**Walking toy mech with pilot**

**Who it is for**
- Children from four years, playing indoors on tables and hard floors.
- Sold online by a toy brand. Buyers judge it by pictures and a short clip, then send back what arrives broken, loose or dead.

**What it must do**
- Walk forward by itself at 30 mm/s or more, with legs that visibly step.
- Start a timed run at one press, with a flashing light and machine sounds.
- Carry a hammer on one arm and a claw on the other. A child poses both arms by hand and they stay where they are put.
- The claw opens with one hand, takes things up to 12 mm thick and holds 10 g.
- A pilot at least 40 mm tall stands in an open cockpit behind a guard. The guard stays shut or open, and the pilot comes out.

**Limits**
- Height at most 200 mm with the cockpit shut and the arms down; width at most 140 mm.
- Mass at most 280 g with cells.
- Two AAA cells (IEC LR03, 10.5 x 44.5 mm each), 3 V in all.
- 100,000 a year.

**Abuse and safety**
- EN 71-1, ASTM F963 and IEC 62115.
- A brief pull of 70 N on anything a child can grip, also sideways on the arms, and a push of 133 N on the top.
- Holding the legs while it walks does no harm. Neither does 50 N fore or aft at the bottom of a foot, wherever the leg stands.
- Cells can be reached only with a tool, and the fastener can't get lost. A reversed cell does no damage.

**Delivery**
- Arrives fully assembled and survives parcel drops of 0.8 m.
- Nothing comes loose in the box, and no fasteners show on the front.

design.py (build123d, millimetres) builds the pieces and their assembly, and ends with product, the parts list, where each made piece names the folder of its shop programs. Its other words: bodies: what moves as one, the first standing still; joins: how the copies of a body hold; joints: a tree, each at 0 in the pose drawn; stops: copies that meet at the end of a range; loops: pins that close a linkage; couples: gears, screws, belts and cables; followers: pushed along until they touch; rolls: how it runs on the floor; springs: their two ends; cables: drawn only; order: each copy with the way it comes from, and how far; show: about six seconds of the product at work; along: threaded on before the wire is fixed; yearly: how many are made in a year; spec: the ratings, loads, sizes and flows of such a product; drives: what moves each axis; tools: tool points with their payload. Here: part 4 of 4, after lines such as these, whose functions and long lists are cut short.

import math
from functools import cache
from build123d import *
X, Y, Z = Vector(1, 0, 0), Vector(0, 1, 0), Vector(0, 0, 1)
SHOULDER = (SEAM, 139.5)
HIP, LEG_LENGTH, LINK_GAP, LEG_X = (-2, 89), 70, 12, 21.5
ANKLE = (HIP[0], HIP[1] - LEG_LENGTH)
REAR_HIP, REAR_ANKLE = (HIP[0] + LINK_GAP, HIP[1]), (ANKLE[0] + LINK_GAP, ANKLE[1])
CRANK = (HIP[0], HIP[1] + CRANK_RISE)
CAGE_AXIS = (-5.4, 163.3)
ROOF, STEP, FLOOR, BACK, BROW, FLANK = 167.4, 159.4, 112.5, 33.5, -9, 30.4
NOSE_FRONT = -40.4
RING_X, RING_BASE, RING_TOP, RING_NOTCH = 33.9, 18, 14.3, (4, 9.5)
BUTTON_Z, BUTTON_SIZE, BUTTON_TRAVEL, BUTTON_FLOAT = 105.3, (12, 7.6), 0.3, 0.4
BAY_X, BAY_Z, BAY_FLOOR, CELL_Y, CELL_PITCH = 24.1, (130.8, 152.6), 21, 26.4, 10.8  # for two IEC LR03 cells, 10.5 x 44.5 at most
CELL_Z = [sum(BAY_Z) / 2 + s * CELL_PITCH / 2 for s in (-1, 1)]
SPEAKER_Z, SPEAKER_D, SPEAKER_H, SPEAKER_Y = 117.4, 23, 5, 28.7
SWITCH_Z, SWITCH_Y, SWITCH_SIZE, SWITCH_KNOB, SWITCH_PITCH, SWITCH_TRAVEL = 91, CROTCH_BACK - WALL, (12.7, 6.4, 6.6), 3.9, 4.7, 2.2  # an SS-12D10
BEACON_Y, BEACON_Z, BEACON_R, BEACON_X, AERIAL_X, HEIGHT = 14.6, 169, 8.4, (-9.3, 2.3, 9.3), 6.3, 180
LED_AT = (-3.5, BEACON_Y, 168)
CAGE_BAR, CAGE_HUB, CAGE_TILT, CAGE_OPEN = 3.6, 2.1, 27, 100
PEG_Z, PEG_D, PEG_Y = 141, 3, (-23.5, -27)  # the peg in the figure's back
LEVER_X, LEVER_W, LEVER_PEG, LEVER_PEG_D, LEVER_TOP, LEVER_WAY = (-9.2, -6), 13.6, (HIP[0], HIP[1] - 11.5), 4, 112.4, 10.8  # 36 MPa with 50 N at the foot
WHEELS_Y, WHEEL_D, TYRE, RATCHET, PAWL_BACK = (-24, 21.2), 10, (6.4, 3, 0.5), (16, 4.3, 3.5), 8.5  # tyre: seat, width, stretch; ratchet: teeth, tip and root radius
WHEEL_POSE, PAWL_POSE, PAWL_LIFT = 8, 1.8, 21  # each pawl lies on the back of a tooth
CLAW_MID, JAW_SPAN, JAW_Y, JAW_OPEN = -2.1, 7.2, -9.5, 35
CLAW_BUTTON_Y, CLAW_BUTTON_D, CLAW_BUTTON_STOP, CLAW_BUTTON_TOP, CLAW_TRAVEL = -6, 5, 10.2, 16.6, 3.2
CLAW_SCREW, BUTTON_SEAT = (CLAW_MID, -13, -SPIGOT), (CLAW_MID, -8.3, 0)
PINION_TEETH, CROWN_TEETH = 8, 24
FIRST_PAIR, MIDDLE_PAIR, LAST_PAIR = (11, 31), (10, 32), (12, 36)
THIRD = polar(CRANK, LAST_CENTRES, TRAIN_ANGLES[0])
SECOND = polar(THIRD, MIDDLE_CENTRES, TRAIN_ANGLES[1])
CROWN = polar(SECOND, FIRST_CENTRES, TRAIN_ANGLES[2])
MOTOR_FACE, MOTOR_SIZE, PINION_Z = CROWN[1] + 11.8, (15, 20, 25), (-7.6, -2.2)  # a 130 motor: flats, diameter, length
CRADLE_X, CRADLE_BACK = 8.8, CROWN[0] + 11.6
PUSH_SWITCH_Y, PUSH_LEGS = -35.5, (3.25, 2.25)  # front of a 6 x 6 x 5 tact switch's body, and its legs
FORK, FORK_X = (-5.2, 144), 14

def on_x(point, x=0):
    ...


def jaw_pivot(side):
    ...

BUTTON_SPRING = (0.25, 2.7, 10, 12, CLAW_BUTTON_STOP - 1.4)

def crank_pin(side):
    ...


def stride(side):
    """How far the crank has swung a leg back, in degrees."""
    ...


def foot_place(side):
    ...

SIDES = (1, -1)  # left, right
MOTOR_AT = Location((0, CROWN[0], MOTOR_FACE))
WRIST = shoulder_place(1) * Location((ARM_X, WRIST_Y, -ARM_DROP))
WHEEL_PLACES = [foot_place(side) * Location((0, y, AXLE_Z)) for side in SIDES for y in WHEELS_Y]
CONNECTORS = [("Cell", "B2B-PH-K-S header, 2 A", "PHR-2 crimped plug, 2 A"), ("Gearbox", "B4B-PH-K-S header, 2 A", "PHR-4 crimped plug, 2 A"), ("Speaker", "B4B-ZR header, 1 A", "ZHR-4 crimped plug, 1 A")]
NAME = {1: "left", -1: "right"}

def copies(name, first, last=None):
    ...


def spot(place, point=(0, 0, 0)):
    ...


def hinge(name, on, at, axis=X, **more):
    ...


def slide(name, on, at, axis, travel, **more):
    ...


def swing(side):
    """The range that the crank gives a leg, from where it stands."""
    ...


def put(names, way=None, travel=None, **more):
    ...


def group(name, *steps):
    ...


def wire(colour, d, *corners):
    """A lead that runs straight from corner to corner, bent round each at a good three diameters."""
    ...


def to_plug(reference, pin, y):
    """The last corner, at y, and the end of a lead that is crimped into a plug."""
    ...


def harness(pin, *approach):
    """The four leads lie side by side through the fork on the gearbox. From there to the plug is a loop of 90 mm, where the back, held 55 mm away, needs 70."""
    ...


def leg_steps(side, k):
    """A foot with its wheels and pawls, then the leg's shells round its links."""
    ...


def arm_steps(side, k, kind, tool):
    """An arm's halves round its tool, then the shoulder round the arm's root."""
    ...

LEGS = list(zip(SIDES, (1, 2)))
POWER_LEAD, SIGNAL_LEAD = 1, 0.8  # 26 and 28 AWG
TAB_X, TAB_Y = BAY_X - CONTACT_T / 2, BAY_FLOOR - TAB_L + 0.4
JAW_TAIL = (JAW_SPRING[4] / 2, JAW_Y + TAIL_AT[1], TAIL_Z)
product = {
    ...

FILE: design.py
    "joints": [
        hinge("crank", "frame", on_x(CRANK)), hinge("third", "frame", on_x(THIRD)), hinge("second", "frame", on_x(SECOND)), hinge("crown", "frame", on_x(CROWN)), hinge("rotor", "frame", spot(MOTOR_AT), Z),
        *[hinge(f"{NAME[s]} hip", "frame", on_x(HIP, s * LEG_X), range=swing(s)) for s in SIDES], *[hinge(f"{NAME[s]} follower", "frame", on_x(REAR_HIP, s * LEG_X), range=swing(s)) for s in SIDES],
        *[hinge(f"{NAME[s]} ankle", f"{NAME[s]} hip", spot(foot_place(s), on_x(ANKLE)), -X, range=swing(s)) for s in SIDES],
        *[hinge(f"wheel {w}", f"{NAME[SIDES[w > 2]]} ankle", spot(place)) for w, place in enumerate(WHEEL_PLACES, 1)],
        *[hinge(f"pawl {w}", f"{NAME[SIDES[w > 2]]} ankle", spot(place, (0, PAWL_BACK, 0)), -X, range=[-PAWL_POSE, PAWL_LIFT - PAWL_POSE]) for w, place in enumerate(WHEEL_PLACES, 1)],
        *[hinge(f"{NAME[s]} shoulder", "frame", on_x(SHOULDER, s * RING_X), -X, holds_by=[f"Shoulder ring-{k}", "Torso front-1"]) for s, k in LEGS],
        slide("claw button", "left shoulder", spot(WRIST, (CLAW_MID, CLAW_BUTTON_Y, CLAW_BUTTON_STOP)), -Z, CLAW_TRAVEL),
        hinge("finger", "left shoulder", spot(WRIST, jaw_pivot(1)), Z, range=[0, JAW_OPEN]), hinge("thumb", "left shoulder", spot(WRIST, jaw_pivot(-1)), -Z, range=[0, JAW_OPEN]),
        hinge("cage", "frame", on_x(CAGE_AXIS), -X, range=[0, CAGE_OPEN], holds_by=["Cage-1", "Torso front-1"]),
        slide("pilot", "frame", (0, PEG_Y[0], PEG_Z), -Y, 16, comes_out=True, after={"cage": CAGE_OPEN}),
        slide("start button", "frame", (0, NOSE_FRONT, BUTTON_Z), Y, BUTTON_TRAVEL, holds_by=["Push plunger-1", "Push switch-1"]),
        slide("power switch", "frame", (0, SWITCH_Y, SWITCH_Z), X, SWITCH_TRAVEL, holds_by=["Slide knob-1", "Slide switch-1"]),
    ],
    "stops": [{"joint": "cage", "at": CAGE_OPEN, "between": ["Cage-1", "Torso front-1"]}, {"joint": "claw button", "at": 0, "between": ["Claw button-1", "Claw top-1"]},
              {"joint": "claw button", "at": CLAW_TRAVEL, "between": ["Claw button-1", "Claw bottom-1"]},
              *[{"joint": f"pawl {w}", "at": PAWL_LIFT - PAWL_POSE, "between": [f"Pawl-{w}", f"{NAME[SIDES[w > 2]].capitalize()} sole-1"]} for w in range(1, 5)]],
    "loops": [*[{"between": [f"{NAME[s]} hip", "crank"], "type": "slot", "at": list(on_x(crank_pin(s), s * (LEG_X + sum(LEVER_X) / 2))), "axis": list(X), "along": list(Z.rotate(Axis.X, stride(s)))} for s in SIDES],
              *[{"between": [f"{NAME[s]} follower", f"{NAME[s]} ankle"], "at": spot(foot_place(s), on_x(REAR_ANKLE)), "axis": list(X)} for s in SIDES]],
    "couples": [{"follows": "third", "drive": "crank", "ratio": -LAST_PAIR[1] / LAST_PAIR[0], "between": ["Third gear-1", "Output gear-1"]},
                {"follows": "second", "drive": "third", "ratio": -MIDDLE_PAIR[1] / MIDDLE_PAIR[0], "between": ["Second gear-1", "Third gear-1"]},
                {"follows": "crown", "drive": "second", "ratio": -FIRST_PAIR[1] / FIRST_PAIR[0], "between": ["Crown gear-1", "Second gear-1"]},
                {"follows": "rotor", "drive": "crown", "ratio": -CROWN_TEETH / PINION_TEETH, "between": ["Pinion-1", "Crown gear-1"]}],
    "followers": [*[{"joint": f"pawl {w}", "between": [f"Pawl-{w}", f"Wheel-{w}"], "toward": -1} for w in range(1, 5)],
                  *[{"joint": jaw_name, "between": [f"{jaw_name.capitalize()}-1", "Claw button-1"], "toward": -1} for jaw_name in ("finger", "thumb")]],
    "springs": [{"copy": "Jaw spring-1", "from": ["thumb", spot(WRIST, (CLAW_MID - JAW_TAIL[0], *JAW_TAIL[1:]))], "to": ["finger", spot(WRIST, (CLAW_MID + JAW_TAIL[0], *JAW_TAIL[1:]))]},
                {"copy": "Button spring-1", "from": ["left shoulder", spot(WRIST, BUTTON_SEAT)], "to": ["claw button", spot(WRIST, (*BUTTON_SEAT[:2], BUTTON_SPRING[4]))]}],
    # 0.6 mN m through 81 to 1 and four stages of 62% in all; the clutch sets the peak, here with friction 0.2
    "drives": [{"joint": "crank", "by": ["Motor-1", "Motor shaft-1"], "rated": 0.03, "peak": 0.075, "speed": 600}],
    "tools": [{"on": "Finger-1", "at": spot(WRIST, (CLAW_MID, -20, 0)), "payload_kg": 0.01}],
    "rolls": {"along": [0, -1, 0], "wheels": [[f"wheel {w}", *copies("Tyre", 2 * w - 1, 2 * w)] for w in range(1, 5)]},
    # Cell rail: 3 V from two AAA cells in series, through the 3 A slide switch, which stops everything, plug J1, the resettable fuse F1 and Q3, which blocks reversed cells.
    # With sound it carries 0.6 A when walking, 1.1 A while the clutch slips and 1.5 A for the instant of starting, in 26 AWG leads and 2 A plugs.
    # Motor: 8 A MOSFET Q1 with its flyback diode, on J2.3 and J2.4. Speaker: Q2, on J3.1 and J3.2.
    # Logic rail: 3.3 V, 25 mA, from the step-up converter U2, which works down to 0.9 V, so that a start on spent cells resets nothing.
    # Beacon: Q4 and R4, on J3.3 and J3.4. Start switch: a chip input, on J2.1 and J2.2. These leads are 28 AWG.
    "cables": [
        wire("red", POWER_LEAD, (TAB_X, TAB_Y, CELL_Z[0]), (TAB_X, 12, CELL_Z[0]), (21, 12, 126), (11, 21.8, 121), (SWITCH_PITCH, 21.8, 112), (SWITCH_PITCH, 21.8, 100), (SWITCH_PITCH, 20.4, SWITCH_Z + 0.5)),
        wire("red", POWER_LEAD, (0, 20.4, SWITCH_Z + 0.5), (0, 21.8, 100), (0, 21.8, 114), (10, 21.8, 125), (19, 10, 129), (26, 6, 133), (25, 1, 141), *to_plug("J1", 1, 0.5)),
        wire("black", POWER_LEAD, (TAB_X, TAB_Y, CELL_Z[1]), (25.6, 3.6, 149), *to_plug("J1", 2, 3.6)),
        *[wire("green", SIGNAL_LEAD, (PUSH_LEGS[0] + 0.1, PUSH_SWITCH_Y + 6.8, z), (4 + pin, -25.5, z), (4 + pin, -16, z), (4 + pin, -16, 128), *harness(pin, (-12, 140), (-12, 150), (FORK[0], 150)))
          for pin, z in ((1, BUTTON_Z + PUSH_LEGS[1]), (2, BUTTON_Z - PUSH_LEGS[1]))],
        wire("red", POWER_LEAD, (CRADLE_X + 0.1, CROWN[0] - 4, MOTOR_FACE + 23), *harness(3, (FORK[0], 153.5))),
        wire("blue", POWER_LEAD, (CRADLE_X + 0.1, CROWN[0] + 4, MOTOR_FACE + 23), *harness(4, (2, 156), (FORK[0], 156))),
        wire("yellow", SIGNAL_LEAD, (-8.6, 26, SPEAKER_Z - 3), (-10.6, 17, 118), (-13, 12, 124), (-18.3, 4, 130), *to_plug("J3", 1, 4)),
        wire("yellow", SIGNAL_LEAD, (-8.6, 26, SPEAKER_Z + 3), (-11, 17, 125), (-16, 4, 131), *to_plug("J3", 2, 4)),
        wire("black", SIGNAL_LEAD, (LED_AT[0] - 1.25, BEACON_Y, LED_AT[2] - 3.8), (-6, 13.6, 160), (-15.2, 4, 159), *to_plug("J3", 3, 4)),
        wire("white", SIGNAL_LEAD, (LED_AT[0] + 1.25, BEACON_Y, LED_AT[2] - 3.8), (-3.4, 12, 160.6), (-13.6, 3, 160), *to_plug("J3", 4, 3)),
    ],
    "order": [
        group("motor", put(["Motor-1", "Motor shaft-1"]), put("Pinion-1", -Z, 10)),
        group("clutch", put("Output shaft-1"), put("Crank-2", -X, 8), put("Output gear-1", X, 20), put("Clutch spring-1", X, 14)),
        # Clutch teeth, gears, shafts and crank drums get silicone grease before the left case goes on
        group("gearbox", put("Right case-1"), put(copies("Gear shaft", 1, 3), X, 20), put("@clutch", X, 20), put("Third gear-1", X, 20), put("Crank-1", X, 8), put("@motor", X, 14), put("Crown gear-1", X, 10),
              put("Second gear-1", X, 10), put(["Push switch-1", "Push plunger-1"], X, 8), put("Left case-1", X, 20), put(copies("Case screw", 1, 3), -X, 18), put("Hip rod-1", X, 44)),
        *[step for s, k in LEGS for step in leg_steps(s, k)],
        # The hip axle is the pilot on which both legs slide to the rod and the crank pins
        group("leg on axle", put("@Left leg"), put("Hip axle-1", X, 68)),
        group("walker", put("@gearbox"), put("@leg on axle", X, 46), put("@Right leg", -X, 30), put("Hip clip-1", path=[[0, 0, -5.4], [-8, 0, 0]]),
              *[put(f"Hip cover-{k}", X * s, 10) for s, k in LEGS]),
        group("claw", put("Claw bottom-1"), put(["Jaw pin-1", "Jaw pin-2"], Z, 14), put("Thumb-1", Z, 18), put("Finger-1", Z, 22), put("Jaw spring-1", Z, 16), put("Button spring-1", Z, 16),
              put("Claw button-1", Z, 12), put("Claw top-1", Z, 20), put("Claw screw-1", -Z, 20)),
        *arm_steps(1, 1, "Claw", True), *arm_steps(-1, 2, "Hammer", False),
        group("beacon", put("Beacon-1"), put("LED-1", -Z, 12)),
        group("bridge", put("Bridge contact-1"), put("Cell spring-1", X, 6)), group("minus contact", put("Cell contact-2"), put("Cell spring-2", -X, 6)),
        group("board", put("Board-1"), put([f"{name} socket-1" for name, *_ in CONNECTORS], -Y, 8)),
        # The gearbox's plug goes in last, while the back is held clear of the front
        group("back", put("Torso rear-1"), put("Cell contact-1", Y, 18), put("@minus contact", Y, 18), put("@bridge", Y, 18), put("Door insert-1", Y, 10), put("Speaker-1", -Y, 42), put(["Slide switch-1", "Slide knob-1"], -Y, 30),
              put("@board", -Y, 30), put(copies("Board screw", 1, 2), -Y, 30), put("@beacon", -Y, 22), put([f"{name} plug-1" for name, *_ in CONNECTORS], -Y, 26)),
        put("Torso front-1"), put("Belly button-1", Y, 52), put(["Lamp-1", "Lamp-2", "Roller-1"], -Y, 12), put("Cockpit liner-1", -Y, 34), put("Pilot-1", -Y, 20), put("Cage-1", -Y, 40),
        put("@walker", Y, 60), put("@Claw arm", Y, 20), put("@Hammer arm", Y, 20), put("@back", Y, 55), put(copies("Torso screw", 1, 4), Y, 52),
        put("Cell ribbon-1", Y, 14), put(["Cell-1", "Cell-2"], Y, 16), put("Battery door-1", path=[[0, 0.4, -1.6], [0, 12, 0]], turn={"at": [0, BACK - 1.2, BAY_Z[1] + 0.5], "axis": list(X), "angle": 9}), put("Door screw-1", Y, 10),
    ],
    "show": [{"move": {"power switch": SWITCH_TRAVEL}, "seconds": 0.2}, {"move": {"start button": BUTTON_TRAVEL}, "seconds": 0.3}, {"light": True, "move": {"start button": 0}, "seconds": 0.2},
             {"move": {"crank": 1440, "roll": 130}, "seconds": 2.6, "steady": True},
             {"move": {"right shoulder": 100, "left shoulder": 45, "claw button": CLAW_TRAVEL}, "seconds": 1.1}, {"move": {"right shoulder": 10, "claw button": 0}, "seconds": 0.6},
             {"move": {"cage": 95, "left shoulder": 0}, "seconds": 1.2}],
    "spec": {"size": [124, None, HEIGHT], "grams": 240, "volts": 3, "watts": 1.8, "work": [{"drive": "claw button", "by": "finger", "out": "finger", "travel": JAW_OPEN - 1}]},
}
